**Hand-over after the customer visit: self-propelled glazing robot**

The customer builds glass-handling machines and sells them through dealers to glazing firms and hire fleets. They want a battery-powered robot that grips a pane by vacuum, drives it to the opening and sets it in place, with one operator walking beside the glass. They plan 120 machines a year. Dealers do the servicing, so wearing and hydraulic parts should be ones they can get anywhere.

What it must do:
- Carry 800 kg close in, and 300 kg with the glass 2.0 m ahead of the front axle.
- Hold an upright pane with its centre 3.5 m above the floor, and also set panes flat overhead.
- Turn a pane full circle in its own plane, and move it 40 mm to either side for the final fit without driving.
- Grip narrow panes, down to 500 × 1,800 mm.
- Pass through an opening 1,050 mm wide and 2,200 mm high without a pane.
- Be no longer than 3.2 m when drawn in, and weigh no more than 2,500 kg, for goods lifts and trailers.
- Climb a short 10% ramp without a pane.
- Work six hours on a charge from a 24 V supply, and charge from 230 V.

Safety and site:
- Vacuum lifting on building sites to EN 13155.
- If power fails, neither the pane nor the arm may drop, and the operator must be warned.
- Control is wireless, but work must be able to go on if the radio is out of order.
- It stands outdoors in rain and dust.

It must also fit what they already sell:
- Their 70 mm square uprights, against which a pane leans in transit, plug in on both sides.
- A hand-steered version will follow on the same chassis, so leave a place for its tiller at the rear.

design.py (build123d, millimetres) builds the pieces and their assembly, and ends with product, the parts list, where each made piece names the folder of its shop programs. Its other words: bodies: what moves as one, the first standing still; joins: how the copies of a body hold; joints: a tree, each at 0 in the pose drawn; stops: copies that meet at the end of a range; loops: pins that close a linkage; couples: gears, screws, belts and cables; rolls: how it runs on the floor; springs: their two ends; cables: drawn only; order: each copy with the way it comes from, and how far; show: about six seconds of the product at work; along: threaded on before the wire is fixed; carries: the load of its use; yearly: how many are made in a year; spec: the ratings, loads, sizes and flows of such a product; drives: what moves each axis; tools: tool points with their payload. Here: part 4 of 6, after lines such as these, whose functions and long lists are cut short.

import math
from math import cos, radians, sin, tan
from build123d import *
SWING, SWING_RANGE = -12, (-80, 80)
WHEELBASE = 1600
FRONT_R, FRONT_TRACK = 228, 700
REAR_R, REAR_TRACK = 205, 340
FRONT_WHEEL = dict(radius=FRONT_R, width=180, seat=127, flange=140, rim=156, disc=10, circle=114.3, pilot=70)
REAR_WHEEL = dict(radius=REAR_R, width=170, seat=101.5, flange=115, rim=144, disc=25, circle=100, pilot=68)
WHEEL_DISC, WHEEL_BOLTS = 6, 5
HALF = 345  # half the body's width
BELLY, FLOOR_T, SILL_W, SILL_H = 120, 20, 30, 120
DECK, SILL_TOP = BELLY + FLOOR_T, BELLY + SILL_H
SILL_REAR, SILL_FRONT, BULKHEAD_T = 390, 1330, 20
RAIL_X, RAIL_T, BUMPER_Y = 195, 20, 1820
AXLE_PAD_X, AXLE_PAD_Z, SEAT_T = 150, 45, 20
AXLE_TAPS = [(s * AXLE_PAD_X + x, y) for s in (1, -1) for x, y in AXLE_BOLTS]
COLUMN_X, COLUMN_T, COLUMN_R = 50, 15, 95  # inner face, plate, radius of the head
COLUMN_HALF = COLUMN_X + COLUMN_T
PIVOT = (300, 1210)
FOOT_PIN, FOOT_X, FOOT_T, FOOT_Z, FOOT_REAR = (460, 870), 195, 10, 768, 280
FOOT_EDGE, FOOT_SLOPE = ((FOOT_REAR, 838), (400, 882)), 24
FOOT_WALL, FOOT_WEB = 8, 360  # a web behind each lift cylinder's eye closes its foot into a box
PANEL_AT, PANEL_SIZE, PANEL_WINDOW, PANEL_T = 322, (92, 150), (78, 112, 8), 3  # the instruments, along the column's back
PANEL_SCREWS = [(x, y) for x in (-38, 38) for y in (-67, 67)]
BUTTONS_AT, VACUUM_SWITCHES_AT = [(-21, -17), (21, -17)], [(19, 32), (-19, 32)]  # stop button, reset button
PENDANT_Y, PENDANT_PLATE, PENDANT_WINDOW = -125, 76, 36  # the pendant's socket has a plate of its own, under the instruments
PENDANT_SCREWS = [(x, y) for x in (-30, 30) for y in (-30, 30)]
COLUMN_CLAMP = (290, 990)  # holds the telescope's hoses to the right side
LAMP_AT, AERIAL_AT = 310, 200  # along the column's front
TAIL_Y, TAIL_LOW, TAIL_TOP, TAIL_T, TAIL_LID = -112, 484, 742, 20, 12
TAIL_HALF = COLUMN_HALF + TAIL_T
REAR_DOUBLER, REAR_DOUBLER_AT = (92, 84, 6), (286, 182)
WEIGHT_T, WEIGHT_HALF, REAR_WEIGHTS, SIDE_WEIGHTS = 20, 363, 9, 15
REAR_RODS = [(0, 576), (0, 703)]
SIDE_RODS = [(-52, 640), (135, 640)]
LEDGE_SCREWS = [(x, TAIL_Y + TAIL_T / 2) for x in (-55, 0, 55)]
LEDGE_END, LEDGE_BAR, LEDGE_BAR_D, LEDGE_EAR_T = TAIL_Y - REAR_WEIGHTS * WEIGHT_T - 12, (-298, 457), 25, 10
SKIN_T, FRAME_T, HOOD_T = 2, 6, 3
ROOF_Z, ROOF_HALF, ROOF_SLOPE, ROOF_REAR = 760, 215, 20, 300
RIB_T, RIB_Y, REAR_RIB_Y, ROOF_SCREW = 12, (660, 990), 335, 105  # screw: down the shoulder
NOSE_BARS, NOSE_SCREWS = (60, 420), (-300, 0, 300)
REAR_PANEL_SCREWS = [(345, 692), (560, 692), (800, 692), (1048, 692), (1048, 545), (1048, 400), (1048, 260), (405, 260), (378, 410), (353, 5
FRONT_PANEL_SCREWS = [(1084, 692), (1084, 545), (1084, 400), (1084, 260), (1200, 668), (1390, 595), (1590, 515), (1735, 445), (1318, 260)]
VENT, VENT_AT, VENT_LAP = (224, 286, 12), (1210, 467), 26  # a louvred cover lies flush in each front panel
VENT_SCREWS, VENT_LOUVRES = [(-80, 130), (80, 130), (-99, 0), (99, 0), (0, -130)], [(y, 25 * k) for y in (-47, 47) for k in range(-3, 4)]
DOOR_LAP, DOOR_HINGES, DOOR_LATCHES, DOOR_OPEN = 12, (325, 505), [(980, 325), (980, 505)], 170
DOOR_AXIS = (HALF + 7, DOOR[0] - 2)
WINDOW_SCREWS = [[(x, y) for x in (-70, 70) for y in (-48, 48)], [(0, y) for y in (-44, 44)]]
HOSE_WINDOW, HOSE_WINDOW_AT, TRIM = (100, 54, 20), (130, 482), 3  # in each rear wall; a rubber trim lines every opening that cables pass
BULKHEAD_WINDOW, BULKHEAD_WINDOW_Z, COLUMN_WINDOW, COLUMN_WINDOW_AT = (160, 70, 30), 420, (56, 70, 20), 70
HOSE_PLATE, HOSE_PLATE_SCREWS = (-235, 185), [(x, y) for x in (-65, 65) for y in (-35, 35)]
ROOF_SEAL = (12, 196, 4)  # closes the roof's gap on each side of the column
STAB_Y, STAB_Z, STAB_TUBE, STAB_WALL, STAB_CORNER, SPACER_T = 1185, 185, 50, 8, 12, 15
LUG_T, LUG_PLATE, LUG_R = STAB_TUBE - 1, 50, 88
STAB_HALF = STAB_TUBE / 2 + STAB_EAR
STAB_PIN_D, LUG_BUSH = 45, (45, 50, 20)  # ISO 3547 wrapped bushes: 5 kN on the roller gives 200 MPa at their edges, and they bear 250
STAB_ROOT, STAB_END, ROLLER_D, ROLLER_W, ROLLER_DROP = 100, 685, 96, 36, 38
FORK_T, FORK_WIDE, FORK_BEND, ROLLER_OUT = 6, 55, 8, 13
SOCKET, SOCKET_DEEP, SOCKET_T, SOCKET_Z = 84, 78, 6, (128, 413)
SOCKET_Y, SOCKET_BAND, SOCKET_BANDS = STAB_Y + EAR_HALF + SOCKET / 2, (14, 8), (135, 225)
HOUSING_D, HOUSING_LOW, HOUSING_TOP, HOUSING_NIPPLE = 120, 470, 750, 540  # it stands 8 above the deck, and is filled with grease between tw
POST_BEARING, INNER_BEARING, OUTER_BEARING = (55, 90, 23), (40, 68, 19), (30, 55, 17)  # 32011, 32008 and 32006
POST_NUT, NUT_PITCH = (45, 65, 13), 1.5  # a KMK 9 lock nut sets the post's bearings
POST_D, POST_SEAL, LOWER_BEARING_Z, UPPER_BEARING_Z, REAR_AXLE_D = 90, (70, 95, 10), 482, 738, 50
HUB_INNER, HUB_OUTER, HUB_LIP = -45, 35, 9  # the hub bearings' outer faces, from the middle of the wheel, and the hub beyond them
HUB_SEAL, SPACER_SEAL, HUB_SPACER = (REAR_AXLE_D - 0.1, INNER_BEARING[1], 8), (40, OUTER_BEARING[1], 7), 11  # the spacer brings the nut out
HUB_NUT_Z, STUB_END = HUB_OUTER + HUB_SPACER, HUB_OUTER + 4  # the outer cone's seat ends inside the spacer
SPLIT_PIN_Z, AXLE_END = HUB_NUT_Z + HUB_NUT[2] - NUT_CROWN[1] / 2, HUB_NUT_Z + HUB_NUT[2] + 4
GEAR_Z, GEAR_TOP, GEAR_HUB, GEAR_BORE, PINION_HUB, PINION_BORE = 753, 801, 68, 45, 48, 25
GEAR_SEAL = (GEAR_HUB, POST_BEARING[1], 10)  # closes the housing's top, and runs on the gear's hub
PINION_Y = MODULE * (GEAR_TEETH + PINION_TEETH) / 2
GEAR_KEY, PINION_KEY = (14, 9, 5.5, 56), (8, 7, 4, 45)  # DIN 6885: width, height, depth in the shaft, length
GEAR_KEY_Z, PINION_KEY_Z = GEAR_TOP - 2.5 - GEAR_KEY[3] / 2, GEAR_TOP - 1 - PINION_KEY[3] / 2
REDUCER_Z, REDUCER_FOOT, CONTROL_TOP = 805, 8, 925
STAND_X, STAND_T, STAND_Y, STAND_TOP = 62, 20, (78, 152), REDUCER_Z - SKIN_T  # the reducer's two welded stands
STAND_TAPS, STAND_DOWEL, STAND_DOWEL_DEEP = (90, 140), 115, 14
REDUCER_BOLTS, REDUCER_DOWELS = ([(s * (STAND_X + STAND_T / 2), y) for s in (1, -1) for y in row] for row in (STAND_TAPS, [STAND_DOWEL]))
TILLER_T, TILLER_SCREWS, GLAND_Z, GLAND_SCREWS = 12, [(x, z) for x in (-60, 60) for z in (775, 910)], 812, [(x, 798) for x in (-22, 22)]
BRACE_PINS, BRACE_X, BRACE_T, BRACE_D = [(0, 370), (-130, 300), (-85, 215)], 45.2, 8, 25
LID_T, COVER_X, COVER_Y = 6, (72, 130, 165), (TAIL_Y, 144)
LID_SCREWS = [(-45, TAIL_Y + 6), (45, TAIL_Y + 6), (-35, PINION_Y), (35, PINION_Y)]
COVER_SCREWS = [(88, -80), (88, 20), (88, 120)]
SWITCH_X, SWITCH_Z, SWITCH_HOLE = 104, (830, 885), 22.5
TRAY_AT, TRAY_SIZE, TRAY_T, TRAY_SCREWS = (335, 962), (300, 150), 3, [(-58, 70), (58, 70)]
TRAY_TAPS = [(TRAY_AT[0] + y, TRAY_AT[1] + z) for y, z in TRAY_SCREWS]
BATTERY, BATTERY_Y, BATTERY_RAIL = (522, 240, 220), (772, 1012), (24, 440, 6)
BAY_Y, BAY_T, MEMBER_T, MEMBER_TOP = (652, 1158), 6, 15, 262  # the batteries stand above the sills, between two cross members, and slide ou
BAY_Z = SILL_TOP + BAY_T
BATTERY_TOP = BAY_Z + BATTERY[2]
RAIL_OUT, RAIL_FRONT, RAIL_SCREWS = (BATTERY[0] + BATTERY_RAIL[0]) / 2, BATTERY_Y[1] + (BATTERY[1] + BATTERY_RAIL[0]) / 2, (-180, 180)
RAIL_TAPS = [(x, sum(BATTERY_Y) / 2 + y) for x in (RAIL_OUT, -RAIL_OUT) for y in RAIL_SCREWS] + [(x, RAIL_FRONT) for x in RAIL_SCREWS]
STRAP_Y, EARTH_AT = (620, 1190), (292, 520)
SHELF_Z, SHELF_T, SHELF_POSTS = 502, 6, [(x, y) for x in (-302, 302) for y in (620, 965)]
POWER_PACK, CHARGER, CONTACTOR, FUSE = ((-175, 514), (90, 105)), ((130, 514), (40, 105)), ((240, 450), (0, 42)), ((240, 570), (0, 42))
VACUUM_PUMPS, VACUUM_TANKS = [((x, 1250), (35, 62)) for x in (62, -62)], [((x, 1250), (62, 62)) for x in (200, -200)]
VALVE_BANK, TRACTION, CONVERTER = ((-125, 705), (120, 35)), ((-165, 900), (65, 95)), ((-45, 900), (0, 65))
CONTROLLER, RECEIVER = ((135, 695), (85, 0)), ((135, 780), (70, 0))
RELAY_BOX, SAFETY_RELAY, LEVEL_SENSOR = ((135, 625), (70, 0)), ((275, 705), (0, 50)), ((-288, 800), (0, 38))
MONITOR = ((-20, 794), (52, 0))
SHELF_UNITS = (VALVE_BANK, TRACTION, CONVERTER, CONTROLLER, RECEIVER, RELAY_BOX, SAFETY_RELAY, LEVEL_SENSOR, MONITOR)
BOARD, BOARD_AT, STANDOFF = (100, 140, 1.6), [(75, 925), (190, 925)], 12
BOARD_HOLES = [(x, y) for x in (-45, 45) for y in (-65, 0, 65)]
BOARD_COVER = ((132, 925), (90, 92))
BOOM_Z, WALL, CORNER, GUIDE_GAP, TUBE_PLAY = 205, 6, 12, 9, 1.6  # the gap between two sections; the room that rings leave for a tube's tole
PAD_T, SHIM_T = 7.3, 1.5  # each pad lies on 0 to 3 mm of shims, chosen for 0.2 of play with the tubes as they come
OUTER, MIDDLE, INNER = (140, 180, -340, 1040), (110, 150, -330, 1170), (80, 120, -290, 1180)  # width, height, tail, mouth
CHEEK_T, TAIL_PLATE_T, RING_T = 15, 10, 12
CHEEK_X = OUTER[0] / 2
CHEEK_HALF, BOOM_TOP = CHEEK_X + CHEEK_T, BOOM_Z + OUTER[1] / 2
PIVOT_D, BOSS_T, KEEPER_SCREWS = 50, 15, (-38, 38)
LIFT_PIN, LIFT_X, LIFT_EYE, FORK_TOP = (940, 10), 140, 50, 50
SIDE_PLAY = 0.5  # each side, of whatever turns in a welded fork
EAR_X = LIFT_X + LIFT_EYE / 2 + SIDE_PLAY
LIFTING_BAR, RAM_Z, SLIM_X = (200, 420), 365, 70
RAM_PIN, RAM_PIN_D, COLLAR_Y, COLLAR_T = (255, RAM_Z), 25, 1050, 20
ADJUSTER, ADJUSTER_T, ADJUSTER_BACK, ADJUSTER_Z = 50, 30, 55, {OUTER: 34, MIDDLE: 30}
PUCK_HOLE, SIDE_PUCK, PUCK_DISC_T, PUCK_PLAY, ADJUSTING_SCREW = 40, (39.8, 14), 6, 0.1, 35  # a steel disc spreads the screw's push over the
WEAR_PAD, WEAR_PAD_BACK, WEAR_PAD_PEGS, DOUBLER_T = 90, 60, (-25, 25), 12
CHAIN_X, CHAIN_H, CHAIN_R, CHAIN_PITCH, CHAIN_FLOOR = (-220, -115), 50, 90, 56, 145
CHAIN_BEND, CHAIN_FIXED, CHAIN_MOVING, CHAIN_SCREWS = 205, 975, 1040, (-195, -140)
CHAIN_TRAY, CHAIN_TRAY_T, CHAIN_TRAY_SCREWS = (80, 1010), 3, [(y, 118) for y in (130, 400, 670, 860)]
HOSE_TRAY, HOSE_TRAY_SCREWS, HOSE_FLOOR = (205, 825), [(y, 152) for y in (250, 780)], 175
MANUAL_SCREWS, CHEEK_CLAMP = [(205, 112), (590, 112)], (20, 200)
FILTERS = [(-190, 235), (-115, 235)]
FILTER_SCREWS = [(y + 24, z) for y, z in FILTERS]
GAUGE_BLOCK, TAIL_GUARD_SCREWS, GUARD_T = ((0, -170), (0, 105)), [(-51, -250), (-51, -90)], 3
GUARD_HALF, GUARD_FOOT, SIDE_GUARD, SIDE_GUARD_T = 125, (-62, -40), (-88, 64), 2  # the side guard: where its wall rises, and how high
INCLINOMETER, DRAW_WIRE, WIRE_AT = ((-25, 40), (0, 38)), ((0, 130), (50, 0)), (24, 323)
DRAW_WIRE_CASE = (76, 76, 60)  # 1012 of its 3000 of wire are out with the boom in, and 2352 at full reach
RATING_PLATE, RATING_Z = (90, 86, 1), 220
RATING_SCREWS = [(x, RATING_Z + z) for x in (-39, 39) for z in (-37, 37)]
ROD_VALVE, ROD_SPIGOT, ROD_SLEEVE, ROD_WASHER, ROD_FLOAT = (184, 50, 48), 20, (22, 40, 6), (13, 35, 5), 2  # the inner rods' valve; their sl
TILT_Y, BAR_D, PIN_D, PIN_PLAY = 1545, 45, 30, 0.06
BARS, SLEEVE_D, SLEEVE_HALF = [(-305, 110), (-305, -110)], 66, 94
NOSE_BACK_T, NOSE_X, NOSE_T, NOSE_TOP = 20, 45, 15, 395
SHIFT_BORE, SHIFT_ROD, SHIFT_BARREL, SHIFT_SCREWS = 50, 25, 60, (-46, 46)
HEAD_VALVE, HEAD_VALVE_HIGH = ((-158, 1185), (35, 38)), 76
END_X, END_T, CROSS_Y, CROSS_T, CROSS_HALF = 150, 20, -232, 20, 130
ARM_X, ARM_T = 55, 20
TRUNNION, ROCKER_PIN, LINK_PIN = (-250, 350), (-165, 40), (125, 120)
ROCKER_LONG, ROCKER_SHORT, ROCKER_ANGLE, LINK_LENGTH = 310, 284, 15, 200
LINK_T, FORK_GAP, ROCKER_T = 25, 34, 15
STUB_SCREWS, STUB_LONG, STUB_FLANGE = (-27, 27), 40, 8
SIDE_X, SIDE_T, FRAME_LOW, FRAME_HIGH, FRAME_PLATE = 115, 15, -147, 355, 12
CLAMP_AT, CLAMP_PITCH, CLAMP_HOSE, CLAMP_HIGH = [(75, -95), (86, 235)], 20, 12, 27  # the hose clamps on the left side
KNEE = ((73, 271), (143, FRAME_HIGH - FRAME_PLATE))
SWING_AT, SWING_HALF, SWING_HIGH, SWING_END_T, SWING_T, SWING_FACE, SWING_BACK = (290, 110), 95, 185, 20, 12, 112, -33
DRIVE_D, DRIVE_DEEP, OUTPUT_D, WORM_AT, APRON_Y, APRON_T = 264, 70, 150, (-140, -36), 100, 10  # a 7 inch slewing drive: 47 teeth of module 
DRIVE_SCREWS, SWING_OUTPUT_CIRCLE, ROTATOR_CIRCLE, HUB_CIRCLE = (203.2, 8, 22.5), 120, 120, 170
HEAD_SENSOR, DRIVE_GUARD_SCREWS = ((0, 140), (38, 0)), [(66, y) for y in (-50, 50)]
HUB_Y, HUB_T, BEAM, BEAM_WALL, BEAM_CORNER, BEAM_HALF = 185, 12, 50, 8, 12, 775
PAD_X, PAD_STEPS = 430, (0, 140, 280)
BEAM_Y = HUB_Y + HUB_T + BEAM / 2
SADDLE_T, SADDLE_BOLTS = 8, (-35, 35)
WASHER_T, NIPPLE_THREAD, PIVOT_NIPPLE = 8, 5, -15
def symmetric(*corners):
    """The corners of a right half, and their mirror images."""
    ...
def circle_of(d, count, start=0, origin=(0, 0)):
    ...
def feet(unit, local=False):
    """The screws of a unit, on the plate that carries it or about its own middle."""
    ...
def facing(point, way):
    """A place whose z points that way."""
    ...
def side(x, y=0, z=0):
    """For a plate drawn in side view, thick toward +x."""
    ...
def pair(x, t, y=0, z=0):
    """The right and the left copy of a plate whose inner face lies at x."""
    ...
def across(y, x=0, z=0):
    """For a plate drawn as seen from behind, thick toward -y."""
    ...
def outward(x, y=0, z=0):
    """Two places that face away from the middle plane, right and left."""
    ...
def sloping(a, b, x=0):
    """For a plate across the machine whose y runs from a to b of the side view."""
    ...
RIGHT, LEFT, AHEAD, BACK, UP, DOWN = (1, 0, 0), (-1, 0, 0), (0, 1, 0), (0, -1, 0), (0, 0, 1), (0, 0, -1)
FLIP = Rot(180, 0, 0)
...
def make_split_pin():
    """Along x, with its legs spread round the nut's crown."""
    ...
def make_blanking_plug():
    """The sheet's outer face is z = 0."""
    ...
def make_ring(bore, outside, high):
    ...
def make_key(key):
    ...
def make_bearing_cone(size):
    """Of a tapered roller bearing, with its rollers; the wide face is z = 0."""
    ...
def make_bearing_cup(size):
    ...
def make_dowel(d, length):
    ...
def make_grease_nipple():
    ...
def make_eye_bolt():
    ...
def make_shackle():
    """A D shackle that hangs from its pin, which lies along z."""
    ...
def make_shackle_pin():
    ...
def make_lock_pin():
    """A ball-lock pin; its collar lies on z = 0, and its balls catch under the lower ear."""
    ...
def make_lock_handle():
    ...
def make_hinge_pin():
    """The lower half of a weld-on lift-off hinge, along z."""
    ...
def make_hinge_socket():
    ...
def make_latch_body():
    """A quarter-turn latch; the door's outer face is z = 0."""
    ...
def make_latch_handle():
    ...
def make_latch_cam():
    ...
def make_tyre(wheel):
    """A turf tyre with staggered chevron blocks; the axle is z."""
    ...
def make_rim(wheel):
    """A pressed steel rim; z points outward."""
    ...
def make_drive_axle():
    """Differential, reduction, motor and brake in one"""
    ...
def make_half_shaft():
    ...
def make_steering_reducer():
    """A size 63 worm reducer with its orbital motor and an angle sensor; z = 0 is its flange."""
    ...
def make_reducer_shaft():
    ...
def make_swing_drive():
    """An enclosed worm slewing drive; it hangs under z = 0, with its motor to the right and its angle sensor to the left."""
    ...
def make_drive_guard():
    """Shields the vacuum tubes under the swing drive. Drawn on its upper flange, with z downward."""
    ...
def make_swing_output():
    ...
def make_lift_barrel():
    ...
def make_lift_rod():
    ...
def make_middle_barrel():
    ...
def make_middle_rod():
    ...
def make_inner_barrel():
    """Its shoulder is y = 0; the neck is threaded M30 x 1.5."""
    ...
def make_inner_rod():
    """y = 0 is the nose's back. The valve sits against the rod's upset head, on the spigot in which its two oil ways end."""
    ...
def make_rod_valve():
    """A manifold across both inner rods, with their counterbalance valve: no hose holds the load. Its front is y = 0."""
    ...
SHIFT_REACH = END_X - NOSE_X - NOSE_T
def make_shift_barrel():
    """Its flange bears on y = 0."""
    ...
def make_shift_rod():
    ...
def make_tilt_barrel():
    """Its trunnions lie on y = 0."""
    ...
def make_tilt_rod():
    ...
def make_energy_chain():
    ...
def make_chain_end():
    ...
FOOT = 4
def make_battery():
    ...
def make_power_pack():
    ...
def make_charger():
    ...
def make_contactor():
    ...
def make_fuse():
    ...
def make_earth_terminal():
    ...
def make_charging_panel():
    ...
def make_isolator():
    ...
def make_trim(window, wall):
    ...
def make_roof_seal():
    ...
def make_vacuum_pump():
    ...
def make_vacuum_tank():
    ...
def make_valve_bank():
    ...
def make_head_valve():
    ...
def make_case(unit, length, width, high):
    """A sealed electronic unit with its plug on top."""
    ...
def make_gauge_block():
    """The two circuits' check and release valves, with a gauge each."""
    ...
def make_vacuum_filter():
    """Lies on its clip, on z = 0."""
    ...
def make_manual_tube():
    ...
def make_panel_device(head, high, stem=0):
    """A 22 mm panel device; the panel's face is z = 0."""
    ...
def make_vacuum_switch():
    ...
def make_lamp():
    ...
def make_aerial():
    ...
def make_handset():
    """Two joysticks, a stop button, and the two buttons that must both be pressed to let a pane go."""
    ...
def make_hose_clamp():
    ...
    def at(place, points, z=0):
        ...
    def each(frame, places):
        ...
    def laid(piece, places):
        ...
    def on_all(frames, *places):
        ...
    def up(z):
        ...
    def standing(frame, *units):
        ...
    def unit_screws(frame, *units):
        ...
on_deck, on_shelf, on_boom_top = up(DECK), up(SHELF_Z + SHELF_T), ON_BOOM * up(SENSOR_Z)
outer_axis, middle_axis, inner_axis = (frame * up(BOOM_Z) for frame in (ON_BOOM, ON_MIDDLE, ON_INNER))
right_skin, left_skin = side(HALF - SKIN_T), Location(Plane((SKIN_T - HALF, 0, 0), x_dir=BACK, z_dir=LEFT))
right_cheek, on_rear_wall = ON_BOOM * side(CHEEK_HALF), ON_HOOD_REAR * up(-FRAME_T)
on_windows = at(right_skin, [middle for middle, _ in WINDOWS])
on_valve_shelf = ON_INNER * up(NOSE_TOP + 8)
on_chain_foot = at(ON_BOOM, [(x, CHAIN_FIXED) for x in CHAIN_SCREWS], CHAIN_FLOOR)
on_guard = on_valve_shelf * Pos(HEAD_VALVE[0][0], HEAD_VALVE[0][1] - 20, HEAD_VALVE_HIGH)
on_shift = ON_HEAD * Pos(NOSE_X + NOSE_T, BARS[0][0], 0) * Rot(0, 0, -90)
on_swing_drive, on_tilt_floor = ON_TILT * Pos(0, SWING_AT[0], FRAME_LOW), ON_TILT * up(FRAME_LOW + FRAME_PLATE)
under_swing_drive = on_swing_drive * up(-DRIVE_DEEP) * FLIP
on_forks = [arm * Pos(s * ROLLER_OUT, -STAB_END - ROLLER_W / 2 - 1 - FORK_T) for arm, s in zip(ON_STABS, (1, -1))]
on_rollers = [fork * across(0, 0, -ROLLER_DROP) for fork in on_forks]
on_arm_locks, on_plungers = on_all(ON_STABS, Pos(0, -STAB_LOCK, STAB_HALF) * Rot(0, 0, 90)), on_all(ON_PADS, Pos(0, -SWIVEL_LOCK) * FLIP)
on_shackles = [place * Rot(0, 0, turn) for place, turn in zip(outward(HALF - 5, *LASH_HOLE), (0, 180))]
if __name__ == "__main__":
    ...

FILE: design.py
    on_latches = at(side(HALF + SKIN_T), DOOR_LATCHES)
    on_hinges = [Pos(*DOOR_AXIS, z) for z in DOOR_HINGES]
    on_stubs = each(ON_HEAD, on_all(outward(ARM_X + ARM_T, *TRUNNION), Rot(0, 0, 90))) + [ON_TILT * Pos(0, SWING_AT[0], FRAME_HIGH)]
    on_cover_switches = [across(TAIL_Y, s * SWITCH_X, z) for s in (1, -1) for z in SWITCH_Z]
    on_instruments, on_pendant = at(ON_INSTRUMENTS, BUTTONS_AT + VACUUM_SWITCHES_AT, PANEL_T), ON_INSTRUMENTS * Pos(0, PENDANT_Y)
    on_vents = [right_skin * Pos(*VENT_AT), left_skin * Pos(-VENT_AT[0], VENT_AT[1])]
    on_adjusters = each(outer_axis, adjuster_places(OUTER)) + each(middle_axis, adjuster_places(MIDDLE))
    on_mouths = each(outer_axis, mouth_places(OUTER)) + each(middle_axis, mouth_places(MIDDLE))
    on_tails = [middle_axis * tail_place(MIDDLE), inner_axis * tail_place(INNER)]
    on_tail_pucks = each(middle_axis, puck_places(MIDDLE)) + each(inner_axis, puck_places(INNER))
    puck_face = PUCK_PLAY - GUIDE_GAP - WALL
    on_rod_ends = [ON_INNER * facing((s * SLIM_X, INNER[3], RAM_Z), AHEAD) for s in (1, -1)]
    on_eye_bolts = each(ON_BOOM, outward(EAR_X + CHEEK_T, *LIFT_PIN))
    on_inner_bearings, on_outer_bearings = on_all(ON_REAR_WHEELS, up(HUB_INNER)), on_all(ON_REAR_WHEELS, up(HUB_OUTER) * FLIP)
    on_post_bearings = [up(LOWER_BEARING_Z), up(UPPER_BEARING_Z) * FLIP]
    on_ballast = [across(TAIL_Y - REAR_WEIGHTS * WEIGHT_T, x, z) for x, z in REAR_RODS] + [outward(TAIL_HALF + SIDE_WEIGHTS * WEIGHT_T, y, z)[k] for k in (0, 1) for y, z in SIDE_RODS]
    on_pin_ends = [
        *outward(FOOT_X + FOOT_T, *FOOT_PIN),
        *each(ON_BOOM, outward(CHEEK_HALF, *RAM_PIN)),
        *each(ON_HEAD, outward(ARM_X + ARM_T, *ROCKER_PIN)),
        *[ON_ROCKER * end for hole in ROCKER_HOLES for end in outward(FORK_GAP / 2 + ROCKER_T, *hole)],
        ON_PINION * up(GEAR_Z) * FLIP,
    ]
    on_bar_ends = [*[ON_HEAD * end for bar in BARS for end in outward(END_X + END_T, *bar)], *each(ON_TILT, outward(FRAME_HALF) + outward(FRAME_HALF, *LINK_PIN)), *on_all(ON_STABS, up(STAB_HALF), FLIP * up(STAB_HALF))]
    on_pin_bushes = [
        *each(ON_ROCKER, outward(ROCKER_HALF)),
        *each(ON_LINK, outward(LINK_T / 2)),
        ON_SWING * up(SWING_HIGH + SWING_BOSS),
    ]
    on_clamps = [ON_TILT * facing((-FRAME_HALF, *p), LEFT) for p in CLAMP_AT] + on_all([side(COLUMN_HALF, *COLUMN_CLAMP), right_cheek * Pos(*CHEEK_CLAMP)], Rot(0, 0, 90))
    on_beam_ends = at(ON_BEAM, symmetric((PAD_X + PAD_STEPS[-1] + SADDLE_BOLTS[-1], BEAM_Y)))
    saddle = BEAM / 2 + 0.4

    assembly = Compound(children=[
        # chassis weldment
        up(BELLY) * make_floor(),  # Floor-1
        *laid(make_sill(), [Pos(s * (HALF - SILL_W / 2), SILL_REAR, BELLY + SILL_H / 2) * ALONG_Y for s in (1, -1)]),  # Sill
        across(SILL_REAR) * make_rear_member(),  # Rear member-1
        *laid(make_rear_doubler(), at(across(SILL_REAR - 15), symmetric(REAR_DOUBLER_AT))),  # Rear doubler
        across(SILL_FRONT + BULKHEAD_T) * make_bulkhead(),  # Bulkhead-1
        *laid(make_rail(), pair(RAIL_X, RAIL_T)),  # Rail
        *laid(make_axle_seat(), [Pos(s * AXLE_PAD_X, WHEELBASE, FRONT_R + AXLE_PAD_Z) for s in (1, -1)]),  # Axle seat
        across(BUMPER_Y + 15) * make_bumper(),  # Bumper-1
        *laid(make_column_side(), pair(COLUMN_X, COLUMN_T)),  # Column side
        ON_COLUMN_BACK * up(-8) * make_column_back(),  # Column back-1
        ON_COLUMN_FRONT * make_column_front(),  # Column front-1
        across(PIVOT[0] - COLUMN_R + 11, 0, PIVOT[1]) * make_column_cap(),  # Column cap-1
        sloping((SILL_REAR, SILL_TOP), (300, TAIL_LOW)) * up(-14) * make_spine_plate(),  # Spine plate-1
        ON_PIVOT_BOSS * make_pivot_boss(),  # Pivot boss-1
        *laid(make_foot_side(), pair(FOOT_X, FOOT_T)),  # Foot side

        *laid(make_foot_top(), [sloping(*FOOT_EDGE) * Pos(s * (COLUMN_HALF + FOOT_SPAN / 2), math.dist(*FOOT_EDGE) / 2, FOOT_SPAN / 2 * tan(radians(FOOT_SLOPE))) * Rot(0, s * FOOT_SLOPE, 0) for s in (1, -1)]),  # Foot top
        *laid(make_foot_back(), [across(FOOT_REAR + FOOT_WALL), Rot(0, 0, 180) * across(-FOOT_REAR)]),  # Foot back
        *laid(make_foot_bottom(), [Pos(s * (FOOT_X + COLUMN_HALF) / 2, FOOT_REAR + 80.5, FOOT_Z) for s in (1, -1)]),  # Foot bottom
        *laid(make_foot_web(), [across(FOOT_WEB + FOOT_WALL), Rot(0, 0, 180) * across(-FOOT_WEB)]),  # Foot web
        *laid(make_foot_ring(), pair(COLUMN_HALF, 20, *FOOT_PIN)),  # Foot ring
        *laid(make_tail_side(), pair(COLUMN_HALF, TAIL_T)),  # Tail side
        across(TAIL_Y + TAIL_T) * make_tail_end(),  # Tail end-1
        up(TAIL_TOP - TAIL_LID) * make_tail_top(),  # Tail top-1
        up(TAIL_LOW - TAIL_LID) * make_tail_bottom(),  # Tail bottom-1
        ON_BASE * make_steering_housing(),  # Steering housing-1
        *laid(make_reducer_stand(), pair(STAND_X, STAND_T)),  # Reducer stand
        across(TAIL_Y + TILLER_T) * make_tiller_plate(),  # Tiller plate-1
        across(TAIL_Y, 0, 850) * make_tiller_socket(),  # Tiller socket-1
        *laid(make_lashing_lug(), pair(HALF - 10, 10)),  # Lashing lug
        *laid(make_socket_spacer(), pair(HALF, SPACER_T, SOCKET_Y, BELLY + SILL_H / 2)),  # Socket spacer
        *laid(make_socket(), [Pos(0, SOCKET_Y) * Rot(0, 0, turn) * side(HALF + SPACER_T) for turn in (0, 180)]),  # Socket
        *laid(make_socket_band(), [pair(HALF + SPACER_T + SOCKET_DEEP, SOCKET_BAND[1], SOCKET_Y, z)[k] for k in (0, 1) for z in SOCKET_BANDS]),  # Socket band
        *laid(make_arm_stop(), pair(HALF, SPACER_T, 560, STAB_Z)),  # Arm stop
        *laid(make_stabiliser_lug(), [ON_STABS[0] * up(-LUG_T / 2), ON_STABS[1] * Rot(0, 180, 0) * up(-LUG_T / 2)]),  # Stabiliser lug
        *laid(make_hood_frame(), pair(FRAME_X, FRAME_T)),  # Hood frame
        on_rear_wall * make_right_rear_wall(),  # Right rear wall-1
        on_rear_wall * make_left_rear_wall(),  # Left rear wall-1
        *laid(make_roof_rib(), [across(y + RIB_T / 2) for y in RIB_Y]),  # Roof rib
        *laid(make_rear_rib(), [across(REAR_RIB_Y + RIB_T / 2), Rot(0, 0, 180) * across(RIB_T / 2 - REAR_RIB_Y)]),  # Rear rib
        *laid(make_nose_bar(), at(ON_NOSE, [(0, y) for y in NOSE_BARS], -8)),  # Nose bar
        *laid(make_cross_member(), [across(BAY_Y[0]), across(BAY_Y[1] + MEMBER_T)]),  # Cross member
        up(SILL_TOP) * make_battery_tray(),  # Battery tray-1
        *laid(make_trim(HOSE_WINDOW, FRAME_T), at(on_rear_wall, [HOSE_WINDOW_AT, *handed([HOSE_WINDOW_AT], -1)])),  # Wall trim
        across(SILL_FRONT + BULKHEAD_T, 0, BULKHEAD_WINDOW_Z) * make_trim(BULKHEAD_WINDOW, BULKHEAD_T),  # Bulkhead trim-1
        ON_COLUMN_BACK * Pos(0, COLUMN_WINDOW_AT, -8) * make_trim(COLUMN_WINDOW, 8),  # Column trim-1
        *laid(make_pivot_bush(), outward(COLUMN_HALF, *PIVOT)),  # Pivot bush
        *laid(make_pin_bush(), on_pin_bushes),  # Pin bush
        *laid(make_ring(*LUG_BUSH), on_all(ON_STABS, up(LUG_T / 2) * FLIP, up(-LUG_T / 2))),  # Lug bush
        *laid(make_grease_nipple(), ON_NIPPLES),  # Grease nipple
        *laid(make_shackle(), on_shackles),  # Shackle
        *laid(make_shackle_pin(), on_all(on_shackles, up(19))),  # Shackle pin
        # front axle and wheels
        Pos(0, WHEELBASE, FRONT_R) * make_drive_axle(),  # Drive axle-1
        *laid(make_half_shaft(), ON_FRONT_WHEELS),  # Half shaft
        *laid(make_bolt(12, 40), at(Pos(0, WHEELBASE, FRONT_R + AXLE_PAD_Z), AXLE_TAPS, SEAT_T)),  # Axle bolt
        *laid(make_rim(FRONT_WHEEL), ON_FRONT_WHEELS),  # Front rim
        *laid(make_tyre(FRONT_WHEEL), ON_FRONT_WHEELS),  # Front tyre
        *laid(make_rim(REAR_WHEEL), ON_REAR_WHEELS),  # Rear rim
        *laid(make_tyre(REAR_WHEEL), ON_REAR_WHEELS),  # Rear tyre
        *laid(make_bolt(12, 20), [bolt for wheel, places in ((FRONT_WHEEL, ON_FRONT_WHEELS), (REAR_WHEEL, ON_REAR_WHEELS)) for place in places for bolt in at(place, circle_of(wheel["circle"], WHEEL_BOLTS), wheel["disc"] + WHEEL_DISC)]),  # Wheel bolt
        # steering
        ON_POST * make_steering_post(),  # Steering post-1
        ON_POST * side(0, 0, REAR_R) * make_rear_axle(),  # Rear axle-1
        ON_POST * side(-10) * make_brace_lug(),  # Brace lug-1
        *laid(make_brace_plate(), each(ON_POST, pair(BRACE_X, BRACE_T))),  # Brace plate
        *laid(make_brace_pin(), [ON_POST * side(0, *p) for p in BRACE_PINS]),  # Brace pin
        *laid(make_button_screw(10, 20), [ON_POST * outward(BRACE_X + BRACE_T, *p)[k] for k in (0, 1) for p in BRACE_PINS]),  # Brace screw
        ON_POST * across(-(BRACE_D - PIN_PLAY) / 2 - 35, 0, BRACE_PINS[0][1]) * make_cap_screw(10, 35),  # Post screw-1
        *laid(make_rear_hub(), ON_REAR_WHEELS),  # Rear hub
        *laid(make_bearing_cone(INNER_BEARING), on_inner_bearings),  # Inner cone
        *laid(make_bearing_cup(INNER_BEARING), on_inner_bearings),  # Inner cup
        *laid(make_bearing_cone(OUTER_BEARING), on_outer_bearings),  # Outer cone
        *laid(make_bearing_cup(OUTER_BEARING), on_outer_bearings),  # Outer cup
        *laid(make_ring(*HUB_SEAL), on_all(ON_REAR_WHEELS, up(HUB_INNER - HUB_LIP))),  # Hub seal
        *laid(make_ring(*SPACER_SEAL), on_all(ON_REAR_WHEELS, up(HUB_OUTER + HUB_LIP) * FLIP)),  # Spacer seal
        *laid(make_hub_spacer(), on_all(ON_REAR_WHEELS, up(HUB_OUTER))),  # Hub spacer
        *laid(make_castle_nut(), on_all(ON_REAR_WHEELS, up(HUB_NUT_Z))),  # Hub nut
        *laid(make_split_pin(), on_all(ON_REAR_WHEELS, up(SPLIT_PIN_Z))),  # Split pin
        *laid(make_bearing_cone(POST_BEARING), on_post_bearings),  # Post cone
        *laid(make_bearing_cup(POST_BEARING), on_post_bearings),  # Post cup
        up(HOUSING_LOW) * make_ring(*POST_SEAL),  # Post seal-1
        up(HOUSING_TOP) * FLIP * make_ring(*GEAR_SEAL),  # Gear seal-1
        ON_POST * side(GEAR_BORE / 2 - GEAR_KEY[2], 0, GEAR_KEY_Z) * make_key(GEAR_KEY),  # Gear key-1
        ON_POST * up(GEAR_Z) * make_steering_gear(),  # Steering gear-1
        ON_POST * up(GEAR_TOP) * make_bearing_nut(POST_NUT),  # Post nut-1
        ON_PINION * side(PINION_BORE / 2 - PINION_KEY[2], 0, PINION_KEY_Z) * make_key(PINION_KEY),  # Pinion key-1
        ON_PINION * up(GEAR_Z) * make_steering_pinion(),  # Steering pinion-1
        Pos(0, PINION_Y, REDUCER_Z) * make_steering_reducer(),  # Steering reducer-1
        ON_PINION * up(REDUCER_Z) * make_reducer_shaft(),  # Reducer shaft-1
        Pos(0, PINION_Y, REDUCER_Z - SKIN_T) * make_gear_guard(),  # Gear guard-1
        *laid(make_dowel(10, 24), at(up(STAND_TOP), REDUCER_DOWELS, -STAND_DOWEL_DEEP)),  # Reducer dowel
        *laid(make_cap_screw(10, 30), at(up(REDUCER_Z), REDUCER_BOLTS, REDUCER_FOOT)),  # Reducer screw
        # under the hood
        *laid(make_battery(), [Pos(0, y, BAY_Z) for y in BATTERY_Y]),  # Battery
        *laid(make_battery_rail(), [Pos(x, sum(BATTERY_Y) / 2, BAY_Z) for x in (RAIL_OUT, -RAIL_OUT)] + [Pos(0, RAIL_FRONT, BAY_Z) * Rot(0, 0, 90)]),  # Battery rail
        *laid(make_cap_screw(6, 12), at(up(BAY_Z), RAIL_TAPS, BATTERY_RAIL[2])),  # Rail screw
        up(BATTERY_TOP) * make_battery_strap(),  # Battery strap-1
        *laid(make_threaded_rod(10, 365), [Pos(0, y, DECK + 350) for y in STRAP_Y]),  # Strap rod
        *laid(make_threaded_rod(10, 400), at(on_deck, SHELF_POSTS, 385)),  # Shelf rod
        *laid(make_shelf_post(), at(on_deck, SHELF_POSTS)),  # Shelf post
        up(SHELF_Z) * make_shelf(),  # Shelf-1
        *laid(make_lock_nut(10), [Pos(0, y, BATTERY_TOP + 8) for y in STRAP_Y] + at(on_shelf, SHELF_POSTS)),  # Rod nut
        *laid(make_power_pack(), standing(on_deck, POWER_PACK)),  # Power pack
        *laid(make_charger(), standing(on_deck, CHARGER)),  # Charger
        *laid(make_contactor(), standing(on_deck, CONTACTOR)),  # Contactor
        *laid(make_fuse(), standing(on_deck, FUSE)),  # Main fuse
        *laid(make_vacuum_pump(), standing(on_deck, *VACUUM_PUMPS)),  # Vacuum pump
        *laid(make_vacuum_tank(), standing(on_deck, *VACUUM_TANKS)),  # Vacuum tank
        *laid(make_cap_screw(6, 16), unit_screws(on_deck, POWER_PACK, CHARGER, CONTACTOR, FUSE, *VACUUM_PUMPS, *VACUUM_TANKS)),  # Floor screw
        on_deck * Pos(*EARTH_AT) * make_earth_terminal(),  # Earth terminal-1
        on_deck * Pos(*EARTH_AT, 2) * make_cap_screw(6, 12),  # Earth screw-1
        *laid(make_valve_bank(), standing(on_shelf, VALVE_BANK)),  # Valve bank
        *laid(make_case(TRACTION, 150, 165, 65), standing(on_shelf, TRACTION)),  # Traction controller
        *laid(make_case(CONVERTER, 50, 105, 40), standing(on_shelf, CONVERTER)),  # Converter
        *laid(make_case(CONTROLLER, 145, 90, 45), standing(on_shelf, CONTROLLER)),  # Machine controller
        *laid(make_case(RECEIVER, 115, 55, 50), standing(on_shelf, RECEIVER)),  # Radio receiver
        *laid(make_case(RELAY_BOX, 120, 38, 45), standing(on_shelf, RELAY_BOX)),  # Relay box
        *laid(make_case(SAFETY_RELAY, 70, 80, 45), standing(on_shelf, SAFETY_RELAY)),  # Safety relay
        *laid(make_case(MONITOR, 80, 48, 45), standing(on_shelf, MONITOR)),  # Vacuum monitor
        *laid(make_ring(3, 4.2, STANDOFF), [place for board in BOARD_AT for place in at(Pos(*board, SHELF_Z), BOARD_HOLES)]),  # Standoff
        *laid(make_driver_board(), [Pos(*board, SHELF_Z + STANDOFF) * Rot(0, 0, 180 * k) for k, board in enumerate(BOARD_AT)]),  # Driver board
        *laid(make_cap_screw(3, 6), [place for board in BOARD_AT for place in at(Pos(*board, SHELF_Z + STANDOFF), BOARD_HOLES, BOARD[2])]),  # Board screw
        on_shelf * Pos(*BOARD_COVER[0], 45) * make_board_cover(),  # Board cover-1
        *laid(make_cap_screw(6, 10), unit_screws(on_shelf, *SHELF_UNITS)),  # Shelf screw
        *laid(make_button_screw(6, 8), at(on_shelf, feet(BOARD_COVER), 1.5)),  # Board cover screw
        # hood
        up(ROOF_Z) * make_roof(),  # Roof-1
        *laid(make_roof_seal(), at(up(ROOF_Z), symmetric((COLUMN_HALF + ROOF_SEAL[0] / 2, ROOF_REAR + ROOF_SEAL[1] / 2)), HOOD_T)),  # Roof seal
        ON_NOSE * make_nose(),  # Hood nose-1
        *laid(make_button_screw(6, 12), [place for shoulder, s in zip(ON_SHOULDERS, (1, -1)) for place in at(shoulder, [(ROOF_SCREW, s * y) for y in (REAR_RIB_Y, *RIB_Y)], HOOD_T)] + at(ON_NOSE, [(x, y) for x in NOSE_SCREWS for y in NOSE_BARS], HOOD_T)),  # Roof screw
        right_skin * make_right_panel(),  # Right panel-1
        right_skin * make_right_front_panel(),  # Right front panel-1
        left_skin * make_left_panel(),  # Left panel-1
        left_skin * make_left_front_panel(),  # Left front panel-1
        *laid(make_vent_cover(), on_vents),  # Vent cover
        *laid(make_button_screw(6, 8), [place for vent in on_vents for place in at(vent, VENT_SCREWS, SKIN_T)]),  # Vent screw
        ON_HOOD_REAR * Pos(*HOSE_PLATE) * make_hose_plate(),  # Access plate-1
        *laid(make_button_screw(6, 8), [outward(HALF, *p)[k] for k in (0, 1) for p in REAR_PANEL_SCREWS + FRONT_PANEL_SCREWS] + at(ON_HOOD_REAR * Pos(*HOSE_PLATE), HOSE_PLATE_SCREWS, SKIN_T)),  # Panel screw
        on_windows[0] * make_charging_panel(),  # Charging panel-1
        on_windows[1] * make_isolator(),  # Isolator-1
        *laid(make_button_screw(5, 10), [place for window, screws in zip(on_windows, WINDOW_SCREWS) for place in at(window, screws, SKIN_T)]),  # Window screw
        side(HALF) * make_door(),  # Door-1
        *laid(make_hinge_pin(), on_hinges),  # Hinge pin
        *laid(make_hinge_socket(), on_hinges),  # Hinge socket
        *laid(make_latch_body(), on_latches),  # Latch body
        *laid(make_latch_handle(), on_latches),  # Latch handle
        *laid(make_nut(16, 5, 20), on_all(on_latches, up(-SKIN_T) * FLIP)),  # Latch nut
        *laid(make_latch_cam(), on_latches),  # Latch cam
        *laid(make_button_screw(5, 10), on_all(on_latches, up(-17) * FLIP)),  # Cam screw
        # controls
        up(CONTROL_TOP) * make_control_lid(),  # Control lid-1
        *laid(make_button_screw(6, 16), at(up(CONTROL_TOP + LID_T), LID_SCREWS)),  # Lid screw
        Location(Plane((COVER_X[2], 0, TAIL_TOP + 2), x_dir=BACK, z_dir=LEFT)) * make_right_cover(),  # Right cover-1
        side(-COVER_X[2], 0, TAIL_TOP + 2) * make_left_cover(),  # Left cover-1
        *laid(make_button_screw(6, 8), at(up(CONTROL_TOP + LID_T + SKIN_T), COVER_SCREWS + handed(COVER_SCREWS, -1))),  # Cover screw
        *laid(make_blanking_plug(), ON_BEVELS),  # Cover plug
        *laid(make_button_screw(8, 12), at(across(TAIL_Y), TILLER_SCREWS)),  # Tiller screw
        across(TAIL_Y) * make_gland_cover(),  # Gland cover-1
        *laid(make_button_screw(6, 10), at(across(TAIL_Y), GLAND_SCREWS, SKIN_T)),  # Gland screw
        ON_INSTRUMENTS * make_instrument_plate(),  # Instrument plate-1
        on_pendant * make_pendant_plate(),  # Pendant plate-1
        *laid(make_button_screw(5, 10), at(ON_INSTRUMENTS, PANEL_SCREWS, PANEL_T) + at(on_pendant, PENDANT_SCREWS, PANEL_T)),  # Instrument screw
        *laid(make_panel_device(40, 32, 18), [on_cover_switches[0], on_instruments[0]]),  # Stop button
        on_cover_switches[1] * make_panel_device(29, 12),  # Buzzer-1
        on_cover_switches[2] * make_panel_device(20, 20),  # Key switch-1
        on_cover_switches[3] * make_panel_device(29, 11),  # Battery meter-1
        on_pendant * up(PANEL_T) * make_panel_device(38, 22),  # Pendant socket-1
        on_instruments[1] * make_panel_device(24, 12),  # Reset button-1
        *laid(make_nut(22, 5, 27), on_all(on_cover_switches, up(-SKIN_T) * FLIP) + on_all(on_instruments[:2], up(-PANEL_T) * FLIP) + [on_pendant * FLIP]),  # Switch nut
        *laid(make_vacuum_switch(), on_instruments[2:]),  # Vacuum switch
        ON_COLUMN_FRONT * Pos(0, LAMP_AT) * Rot(0, 180, 0) * make_lamp(),  # Status lamp-1
        ON_COLUMN_FRONT * Pos(0, AERIAL_AT) * FLIP * make_aerial(),  # Aerial-1
        Pos(-COLUMN_HALF, *TRAY_AT) * Rot(0, 0, 180) * make_tray(),  # Handset tray-1
        *laid(make_button_screw(8, 16), [facing((-COLUMN_HALF - TRAY_T, *p), LEFT) for p in TRAY_TAPS]),  # Tray screw
        Pos(-COLUMN_HALF - TRAY_SIZE[0] / 2, *TRAY_AT) * up(TRAY_T) * make_handset(),  # Handset-1
        # ballast
        up(TAIL_LOW - TAIL_LID) * make_weight_ledge(),  # Ballast ledge-1
        *laid(make_ledge_ear(), pair(TAIL_HALF, LEDGE_EAR_T)),  # Ledge ear
        side(0, *LEDGE_BAR) * make_ledge_bar(),  # Ledge bar-1
        *laid(make_bolt(10, 20), outward(TAIL_HALF + LEDGE_EAR_T, *LEDGE_BAR)),  # Ledge bar bolt
        *laid(make_bolt(10, 30), on_all(at(up(TAIL_LOW - TAIL_LID), LEDGE_SCREWS), FLIP)),  # Ledge bolt
        *laid(make_rear_weight(), [across(TAIL_Y - k * WEIGHT_T) for k in range(REAR_WEIGHTS)]),  # Rear weight
        *laid(make_side_weight(), [pair(TAIL_HALF + k * WEIGHT_T, WEIGHT_T)[hand] for hand in (0, 1) for k in range(SIDE_WEIGHTS)]),  # Side weight
        *laid(make_threaded_rod(20, 232), on_all(on_ballast[:2], up(32))),  # Rear rod
        *laid(make_threaded_rod(20, 352), on_all(on_ballast[2:], up(32))),  # Side rod
        *laid(make_weight_washer(), on_ballast),  # Ballast washer
        *laid(make_lock_nut(20), on_all(on_ballast, up(6))),  # Ballast nut
        # stabilisers
        *laid(make_stabiliser_arm(), on_all(ON_STABS, across(-STAB_ROOT))),  # Stabiliser arm
        *laid(make_stabiliser_ear(), on_all(ON_STABS, up(STAB_TUBE / 2), up(-STAB_HALF))),  # Stabiliser ear
        *laid(make_roller_fork(), on_all(on_forks, up(STAB_TUBE / 2 - FORK_T))),  # Roller fork
        *laid(make_roller(), on_rollers),  # Roller
        *laid(make_roller_sleeve(), on_rollers),  # Roller sleeve
        *laid(make_bolt(12, 70), on_all(on_rollers, up(ROLLER_W / 2 + 1 + FORK_T))),  # Roller bolt
        *laid(make_lock_nut(12), on_all(on_rollers, FLIP * up(ROLLER_W / 2 + 1 + FORK_T))),  # Roller nut
        *laid(make_stabiliser_pin(), ON_STABS),  # Stabiliser pin
        *laid(make_lock_pin(), on_arm_locks),  # Lock pin
        *laid(make_lock_handle(), on_arm_locks),  # Lock handle
        # outer boom
        outer_axis * make_outer_boom(),  # Outer boom-1
        *laid(make_cheek(), each(ON_BOOM, pair(CHEEK_X, CHEEK_T))),  # Cheek
        *laid(make_cheek_boss(), each(ON_BOOM, pair(CHEEK_HALF, BOSS_T))),  # Cheek boss
        ON_BOOM * across(OUTER[2]) * make_tail_plate(),  # Tail plate-1
        ON_BOOM * across(OUTER[2] - TAIL_PLATE_T) * make_rating_plate(),  # Rating plate-1
        *laid(make_button_screw(3, 6), at(ON_BOOM * across(OUTER[2] - TAIL_PLATE_T), RATING_SCREWS, RATING_PLATE[2])),  # Rating screw
        ON_BOOM * side(0, *LIFTING_BAR) * make_lifting_bar(),  # Lifting bar-1
        *laid(make_fork_boss(), each(ON_BOOM, outward(CHEEK_HALF, *LIFT_PIN))),  # Fork boss
        *laid(make_fork_top(), [ON_BOOM * Pos(s * (CHEEK_HALF + EAR_X + CHEEK_T) / 2, LIFT_PIN[0], FORK_TOP) for s in (1, -1)]),  # Fork top
        *laid(make_fork_ear(), each(ON_BOOM, pair(EAR_X, CHEEK_T))),  # Fork ear
        ON_BOOM * side(0, *LIFT_PIN) * make_fork_spacer(),  # Fork spacer-1
        outer_axis * across(OUTER[3]) * make_outer_ring(),  # Outer ring-1
        ON_BOOM * up(BOOM_TOP) * make_sensor_plate(),  # Sensor plate-1
        *laid(make_pad_doubler(), on_mouths),  # Pad doubler
        *laid(make_adjuster(), on_adjusters),  # Adjuster
        ON_BOOM * side(0) * make_pivot_pin(),  # Pivot pin-1
        *laid(make_keeper(), each(ON_BOOM, outward(CHEEK_HALF + BOSS_T))),  # Keeper
        *laid(make_cap_screw(8, 20), [ON_BOOM * outward(CHEEK_HALF + BOSS_T + 8, y)[k] for k in (0, 1) for y in KEEPER_SCREWS]),  # Keeper screw
        *laid(make_bolt(10, 20), each(ON_BOOM, outward(CHEEK_HALF + BOSS_T + 8))),  # Pivot bolt
        *laid(make_lift_barrel(), ON_LIFT_RAMS),  # Lift barrel
        *laid(make_lift_rod(), on_all(ON_LIFT_RAMS, Pos(0, LIFT_NOW))),  # Lift rod
        side(0, *FOOT_PIN) * make_foot_pin(),  # Foot pin-1
        ON_BOOM * side(0, *LIFT_PIN) * make_lift_pin(),  # Lift pin-1
        *laid(make_ring(13, 37, 3), on_eye_bolts),  # Eye washer
        *laid(make_eye_bolt(), on_all(on_eye_bolts, up(3))),  # Eye bolt
        ON_BOOM * Pos(-CHEEK_HALF, sum(CHAIN_TRAY) / 2, CHAIN_FLOOR - CHAIN_TRAY_T) * Rot(0, 0, 180) * make_chain_tray(),  # Chain tray-1

        ON_BOOM * Pos(CHEEK_HALF, sum(HOSE_TRAY) / 2, HOSE_FLOOR - 2) * make_hose_tray(),  # Hose tray-1
        right_cheek * Pos((MANUAL_SCREWS[0][0] + MANUAL_SCREWS[1][0]) / 2, MANUAL_SCREWS[0][1]) * make_manual_tube(),  # Manual tube-1
        *laid(make_vacuum_filter(), at(right_cheek, FILTERS)),  # Vacuum filter
        *laid(make_button_screw(8, 16), [ON_BOOM * facing((-CHEEK_HALF - CHAIN_TRAY_T, *p), LEFT) for p in CHAIN_TRAY_SCREWS] + at(right_cheek, HOSE_TRAY_SCREWS, 2) + at(right_cheek, MANUAL_SCREWS + FILTER_SCREWS, FOOT)),  # Cheek screw
        *laid(make_gauge_block(), standing(on_boom_top, GAUGE_BLOCK)),  # Gauge block
        *laid(make_case(INCLINOMETER, 50, 52, 40), standing(on_boom_top, INCLINOMETER) + on_all(standing(on_tilt_floor, HEAD_SENSOR), Rot(0, 0, 90)) + standing(on_shelf, LEVEL_SENSOR)),  # Inclinometer
        *laid(make_case(DRAW_WIRE, *DRAW_WIRE_CASE), standing(on_boom_top, DRAW_WIRE)),  # Length sensor
        *laid(make_cap_screw(6, 10), unit_screws(on_boom_top, GAUGE_BLOCK, INCLINOMETER, DRAW_WIRE) + unit_screws(on_tilt_floor, HEAD_SENSOR)),  # Sensor screw
        on_boom_top * Pos(*GAUGE_BLOCK[0]) * make_tail_guard(),  # Gauge guard-1
        on_boom_top * Pos(*GAUGE_BLOCK[0], GUARD_T) * make_side_guard(),  # Side guard-1
        *laid(make_button_screw(6, 12), at(on_boom_top, TAIL_GUARD_SCREWS, GUARD_T + SIDE_GUARD_T) + at(on_guard, [(0, 0), (0, 40)], GUARD_T)),  # Guard screw
        ON_BOOM * side(CHAIN_X[0]) * make_energy_chain(),  # Energy chain-1
        ON_INNER * side(CHAIN_X[0]) * make_chain_end(),  # Chain end-1
        *laid(make_button_screw(6, 16), at(on_valve_shelf, [(x, CHAIN_MOVING) for x in CHAIN_SCREWS]) + on_all(on_chain_foot, up(5))),  # Chain screw
        *laid(make_lock_nut(6), on_all(on_chain_foot, up(-CHAIN_TRAY_T) * FLIP)),  # Chain nut
        # sliding sections
        middle_axis * make_middle_boom(),  # Middle boom-1
        middle_axis * across(COLLAR_Y + COLLAR_T) * make_collar(),  # Collar-1
        middle_axis * across(MIDDLE[3]) * make_middle_ring(),  # Middle ring-1
        inner_axis * make_inner_boom(),  # Inner boom-1
        *laid(make_puck_shim(), on_tail_pucks),  # Puck shim
        *laid(make_tail_puck(), on_all(on_tail_pucks, up(SHIM_T))),  # Tail puck
        *laid(make_outer_shim(), on_all(on_mouths[:2], up(-WALL - SHIM_T)) + on_tails[:1]),  # Outer shim
        *laid(make_middle_shim(), on_all(on_mouths[2:], up(-WALL - SHIM_T)) + on_tails[1:]),  # Middle shim
        *laid(make_outer_pad(), on_all(on_mouths[:2], up(-WALL - SHIM_T - PAD_T)) + on_all(on_tails[:1], up(SHIM_T))),  # Outer wear pad
        *laid(make_middle_pad(), on_all(on_mouths[2:], up(-WALL - SHIM_T - PAD_T)) + on_all(on_tails[1:], up(SHIM_T))),  # Middle wear pad
        *laid(make_cap_screw(10, 25), on_all(peg_places(*on_mouths), up(DOUBLER_T))),  # Peg screw
        *laid(make_dowel(10, 12), on_all(peg_places(*on_tails), up(-WALL))),  # Pad dowel
        *laid(make_side_puck(), on_all(on_adjusters, up(puck_face))),  # Side puck
        *laid(make_puck_disc(), on_all(on_adjusters, up(puck_face + SIDE_PUCK[1]))),  # Puck disc
        *laid(make_set_screw(20, ADJUSTING_SCREW), on_all(on_adjusters, up(puck_face + SIDE_PUCK[1] + PUCK_DISC_T + ADJUSTING_SCREW))),  # Adjusting screw
        *laid(make_nut(20, 10), on_all(on_adjusters, up(ADJUSTER_T))),  # Adjusting nut
        ON_BOOM * Pos(0, *RAM_PIN) * make_middle_barrel(),  # Middle barrel-1
        ON_MIDDLE * Pos(0, COLLAR_Y, RAM_Z) * make_middle_rod(),  # Middle rod-1
        ON_BOOM * side(0, *RAM_PIN) * make_ram_pin(),  # Ram pin-1
        ON_MIDDLE * facing((0, COLLAR_Y + COLLAR_T, RAM_Z), AHEAD) * make_cap_screw(16, 45),  # Middle rod screw-1
        *laid(make_inner_barrel(), [ON_MIDDLE * Pos(s * SLIM_X, COLLAR_Y, RAM_Z) for s in (1, -1)]),  # Inner barrel
        *laid(make_inner_rod(), [ON_INNER * Pos(s * SLIM_X, INNER[3], RAM_Z) for s in (1, -1)]),  # Inner rod
        *laid(make_nut(30, 10, 41), [ON_MIDDLE * facing((s * SLIM_X, COLLAR_Y + COLLAR_T, RAM_Z), AHEAD) for s in (1, -1)]),  # Neck nut
        ON_INNER * Pos(0, INNER[3] - ROD_SLEEVE[2], RAM_Z) * make_rod_valve(),  # Rod valve-1
        *laid(make_rod_sleeve(), on_all(on_rod_ends, FLIP)),  # Rod sleeve
        *laid(make_ring(*ROD_WASHER), on_all(on_rod_ends, up(NOSE_BACK_T + SIDE_PLAY))),  # Sleeve washer
        *laid(make_cap_screw(12, 55), on_all(on_rod_ends, up(NOSE_BACK_T + SIDE_PLAY + ROD_WASHER[2]))),  # Sleeve screw
        ON_HEAD * side(END_X + END_T, BARS[0][0]) * make_cap_screw(12, 35),  # Rod screw-1
        # nose
        ON_INNER * across(INNER[3] + NOSE_BACK_T) * make_nose_back(),  # Nose back-1
        *laid(make_nose_plate(), each(ON_HEAD, pair(NOSE_X, NOSE_T))),  # Nose plate
        *laid(make_sleeve(), ON_SLEEVES),  # Guide sleeve
        ON_INNER * up(NOSE_TOP) * make_valve_shelf(),  # Valve shelf-1
        *laid(make_head_valve(), standing(on_valve_shelf, HEAD_VALVE)),  # Head valve bank
        *laid(make_cap_screw(6, 12), unit_screws(on_valve_shelf, HEAD_VALVE)),  # Valve screw
        on_guard * make_valve_guard(),  # Valve guard-1
        *laid(make_bar_bush(), [ON_HEAD * end for bar in BARS for end in outward(SLEEVE_HALF, *bar)] + each(ON_HEAD, outward(TILT_HALF))),  # Bar bush
        on_shift * make_shift_barrel(),  # Shift barrel-1
        on_shift * Pos(0, SHIFT_REACH) * make_shift_rod(),  # Shift rod-1
        *laid(make_cap_screw(10, 25), [on_shift * facing((0, 12, z), AHEAD) for z in SHIFT_SCREWS]),  # Shift screw
        # carriage and tilt linkage
        *laid(make_end_plate(), each(ON_HEAD, pair(END_X, END_T))),  # End plate
        ON_HEAD * across(CROSS_Y) * make_cross_plate(),  # Cross plate-1
        *laid(make_carriage_arm(), each(ON_HEAD, pair(ARM_X, ARM_T))),  # Carriage arm
        ON_TILT_BOSS * make_tilt_boss(),  # Tilt boss-1
        *laid(make_guide_bar(), [ON_HEAD * side(0, *bar) for bar in BARS]),  # Guide bar
        ON_TILT_RAM * make_tilt_barrel(),  # Tilt barrel-1
        ON_TILT_RAM * Pos(0, TILT_NOW) * make_tilt_rod(),  # Tilt rod-1
        *laid(make_stub_pin(), on_stubs),  # Stub pin
        *laid(make_cap_screw(8, 20), [screw for stub in on_stubs for screw in at(stub, [(x, 0) for x in STUB_SCREWS], STUB_FLANGE)]),  # Stub screw
        *laid(make_rocker_plate(), each(ON_ROCKER, pair(FORK_GAP / 2, ROCKER_T))),  # Rocker plate
        ON_ROCKER_BOSS * make_rocker_boss(),  # Rocker boss-1
        ON_ROCKER * side(0) * make_rocker_pin(),  # Rocker pin-1
        *laid(make_knuckle_pin(), [ON_ROCKER * side(0, *hole) for hole in ROCKER_HOLES]),  # Knuckle pin
        ON_LINK * side(-LINK_T / 2) * make_link(),  # Tilt link-1
        *laid(make_link_bush(), each(ON_LINK, outward(LINK_T / 2, LINK_LENGTH))),  # Link bush
        # tilt frame
        *laid(make_tilt_side(), each(ON_TILT, pair(SIDE_X, SIDE_T))),  # Tilt side
        *laid(make_link_boss(), [ON_TILT * facing((s * SIDE_X, *LINK_PIN), (-s, 0, 0)) for s in (1, -1)]),  # Link boss
        ON_TILT * up(FRAME_HIGH - FRAME_PLATE) * make_tilt_top(),  # Tilt top-1
        ON_TILT * up(FRAME_LOW) * make_tilt_bottom(),  # Tilt bottom-1
        ON_TILT * across(APRON_Y + APRON_T) * make_tilt_apron(),  # Tilt apron-1
        *laid(make_swing_stop(), each(ON_TILT * up(SWING_AT[1] - SWING_HIGH), [Location(), up(SWING_END_T) * Rot(0, 180, 0)])),  # Swing stop
        *laid(make_knee_strip(), [ON_TILT * sloping(*KNEE, s * (SIDE_X - 17)) * up(-8) for s in (1, -1)]),  # Knee strip
        *laid(make_tilt_pin(), each(ON_TILT, [side(0), side(0, *LINK_PIN)])),  # Tilt pin
        *laid(make_hose_clamp(), on_clamps),  # Hose clamp
        *laid(make_cap_screw(6, 35), on_all(on_clamps, up(CLAMP_HIGH))),  # Clamp screw
        *laid(make_pin_washer(), on_pin_ends),  # Pin washer
        *laid(make_bar_washer(), on_bar_ends),  # Bar washer
        *laid(make_countersunk_screw(20), on_all(on_pin_ends, up(WASHER_T))),  # Pin screw
        *laid(make_countersunk_screw(20), on_all(on_bar_ends, up(WASHER_T))),  # Bar screw
        # swing frame and rotator
        on_swing_drive * make_swing_drive(),  # Swing drive-1
        on_swing_drive * Rot(0, 0, SWING) * make_swing_output(),  # Swing output-1
        *laid(make_cap_screw(12, 30), at(on_swing_drive, circle_of(*DRIVE_SCREWS), FRAME_PLATE)),  # Swing drive screw
        under_swing_drive * make_drive_guard(),  # Drive guard-1
        *laid(make_button_screw(8, 16), at(under_swing_drive, DRIVE_GUARD_SCREWS, GUARD_T)),  # Drive guard screw
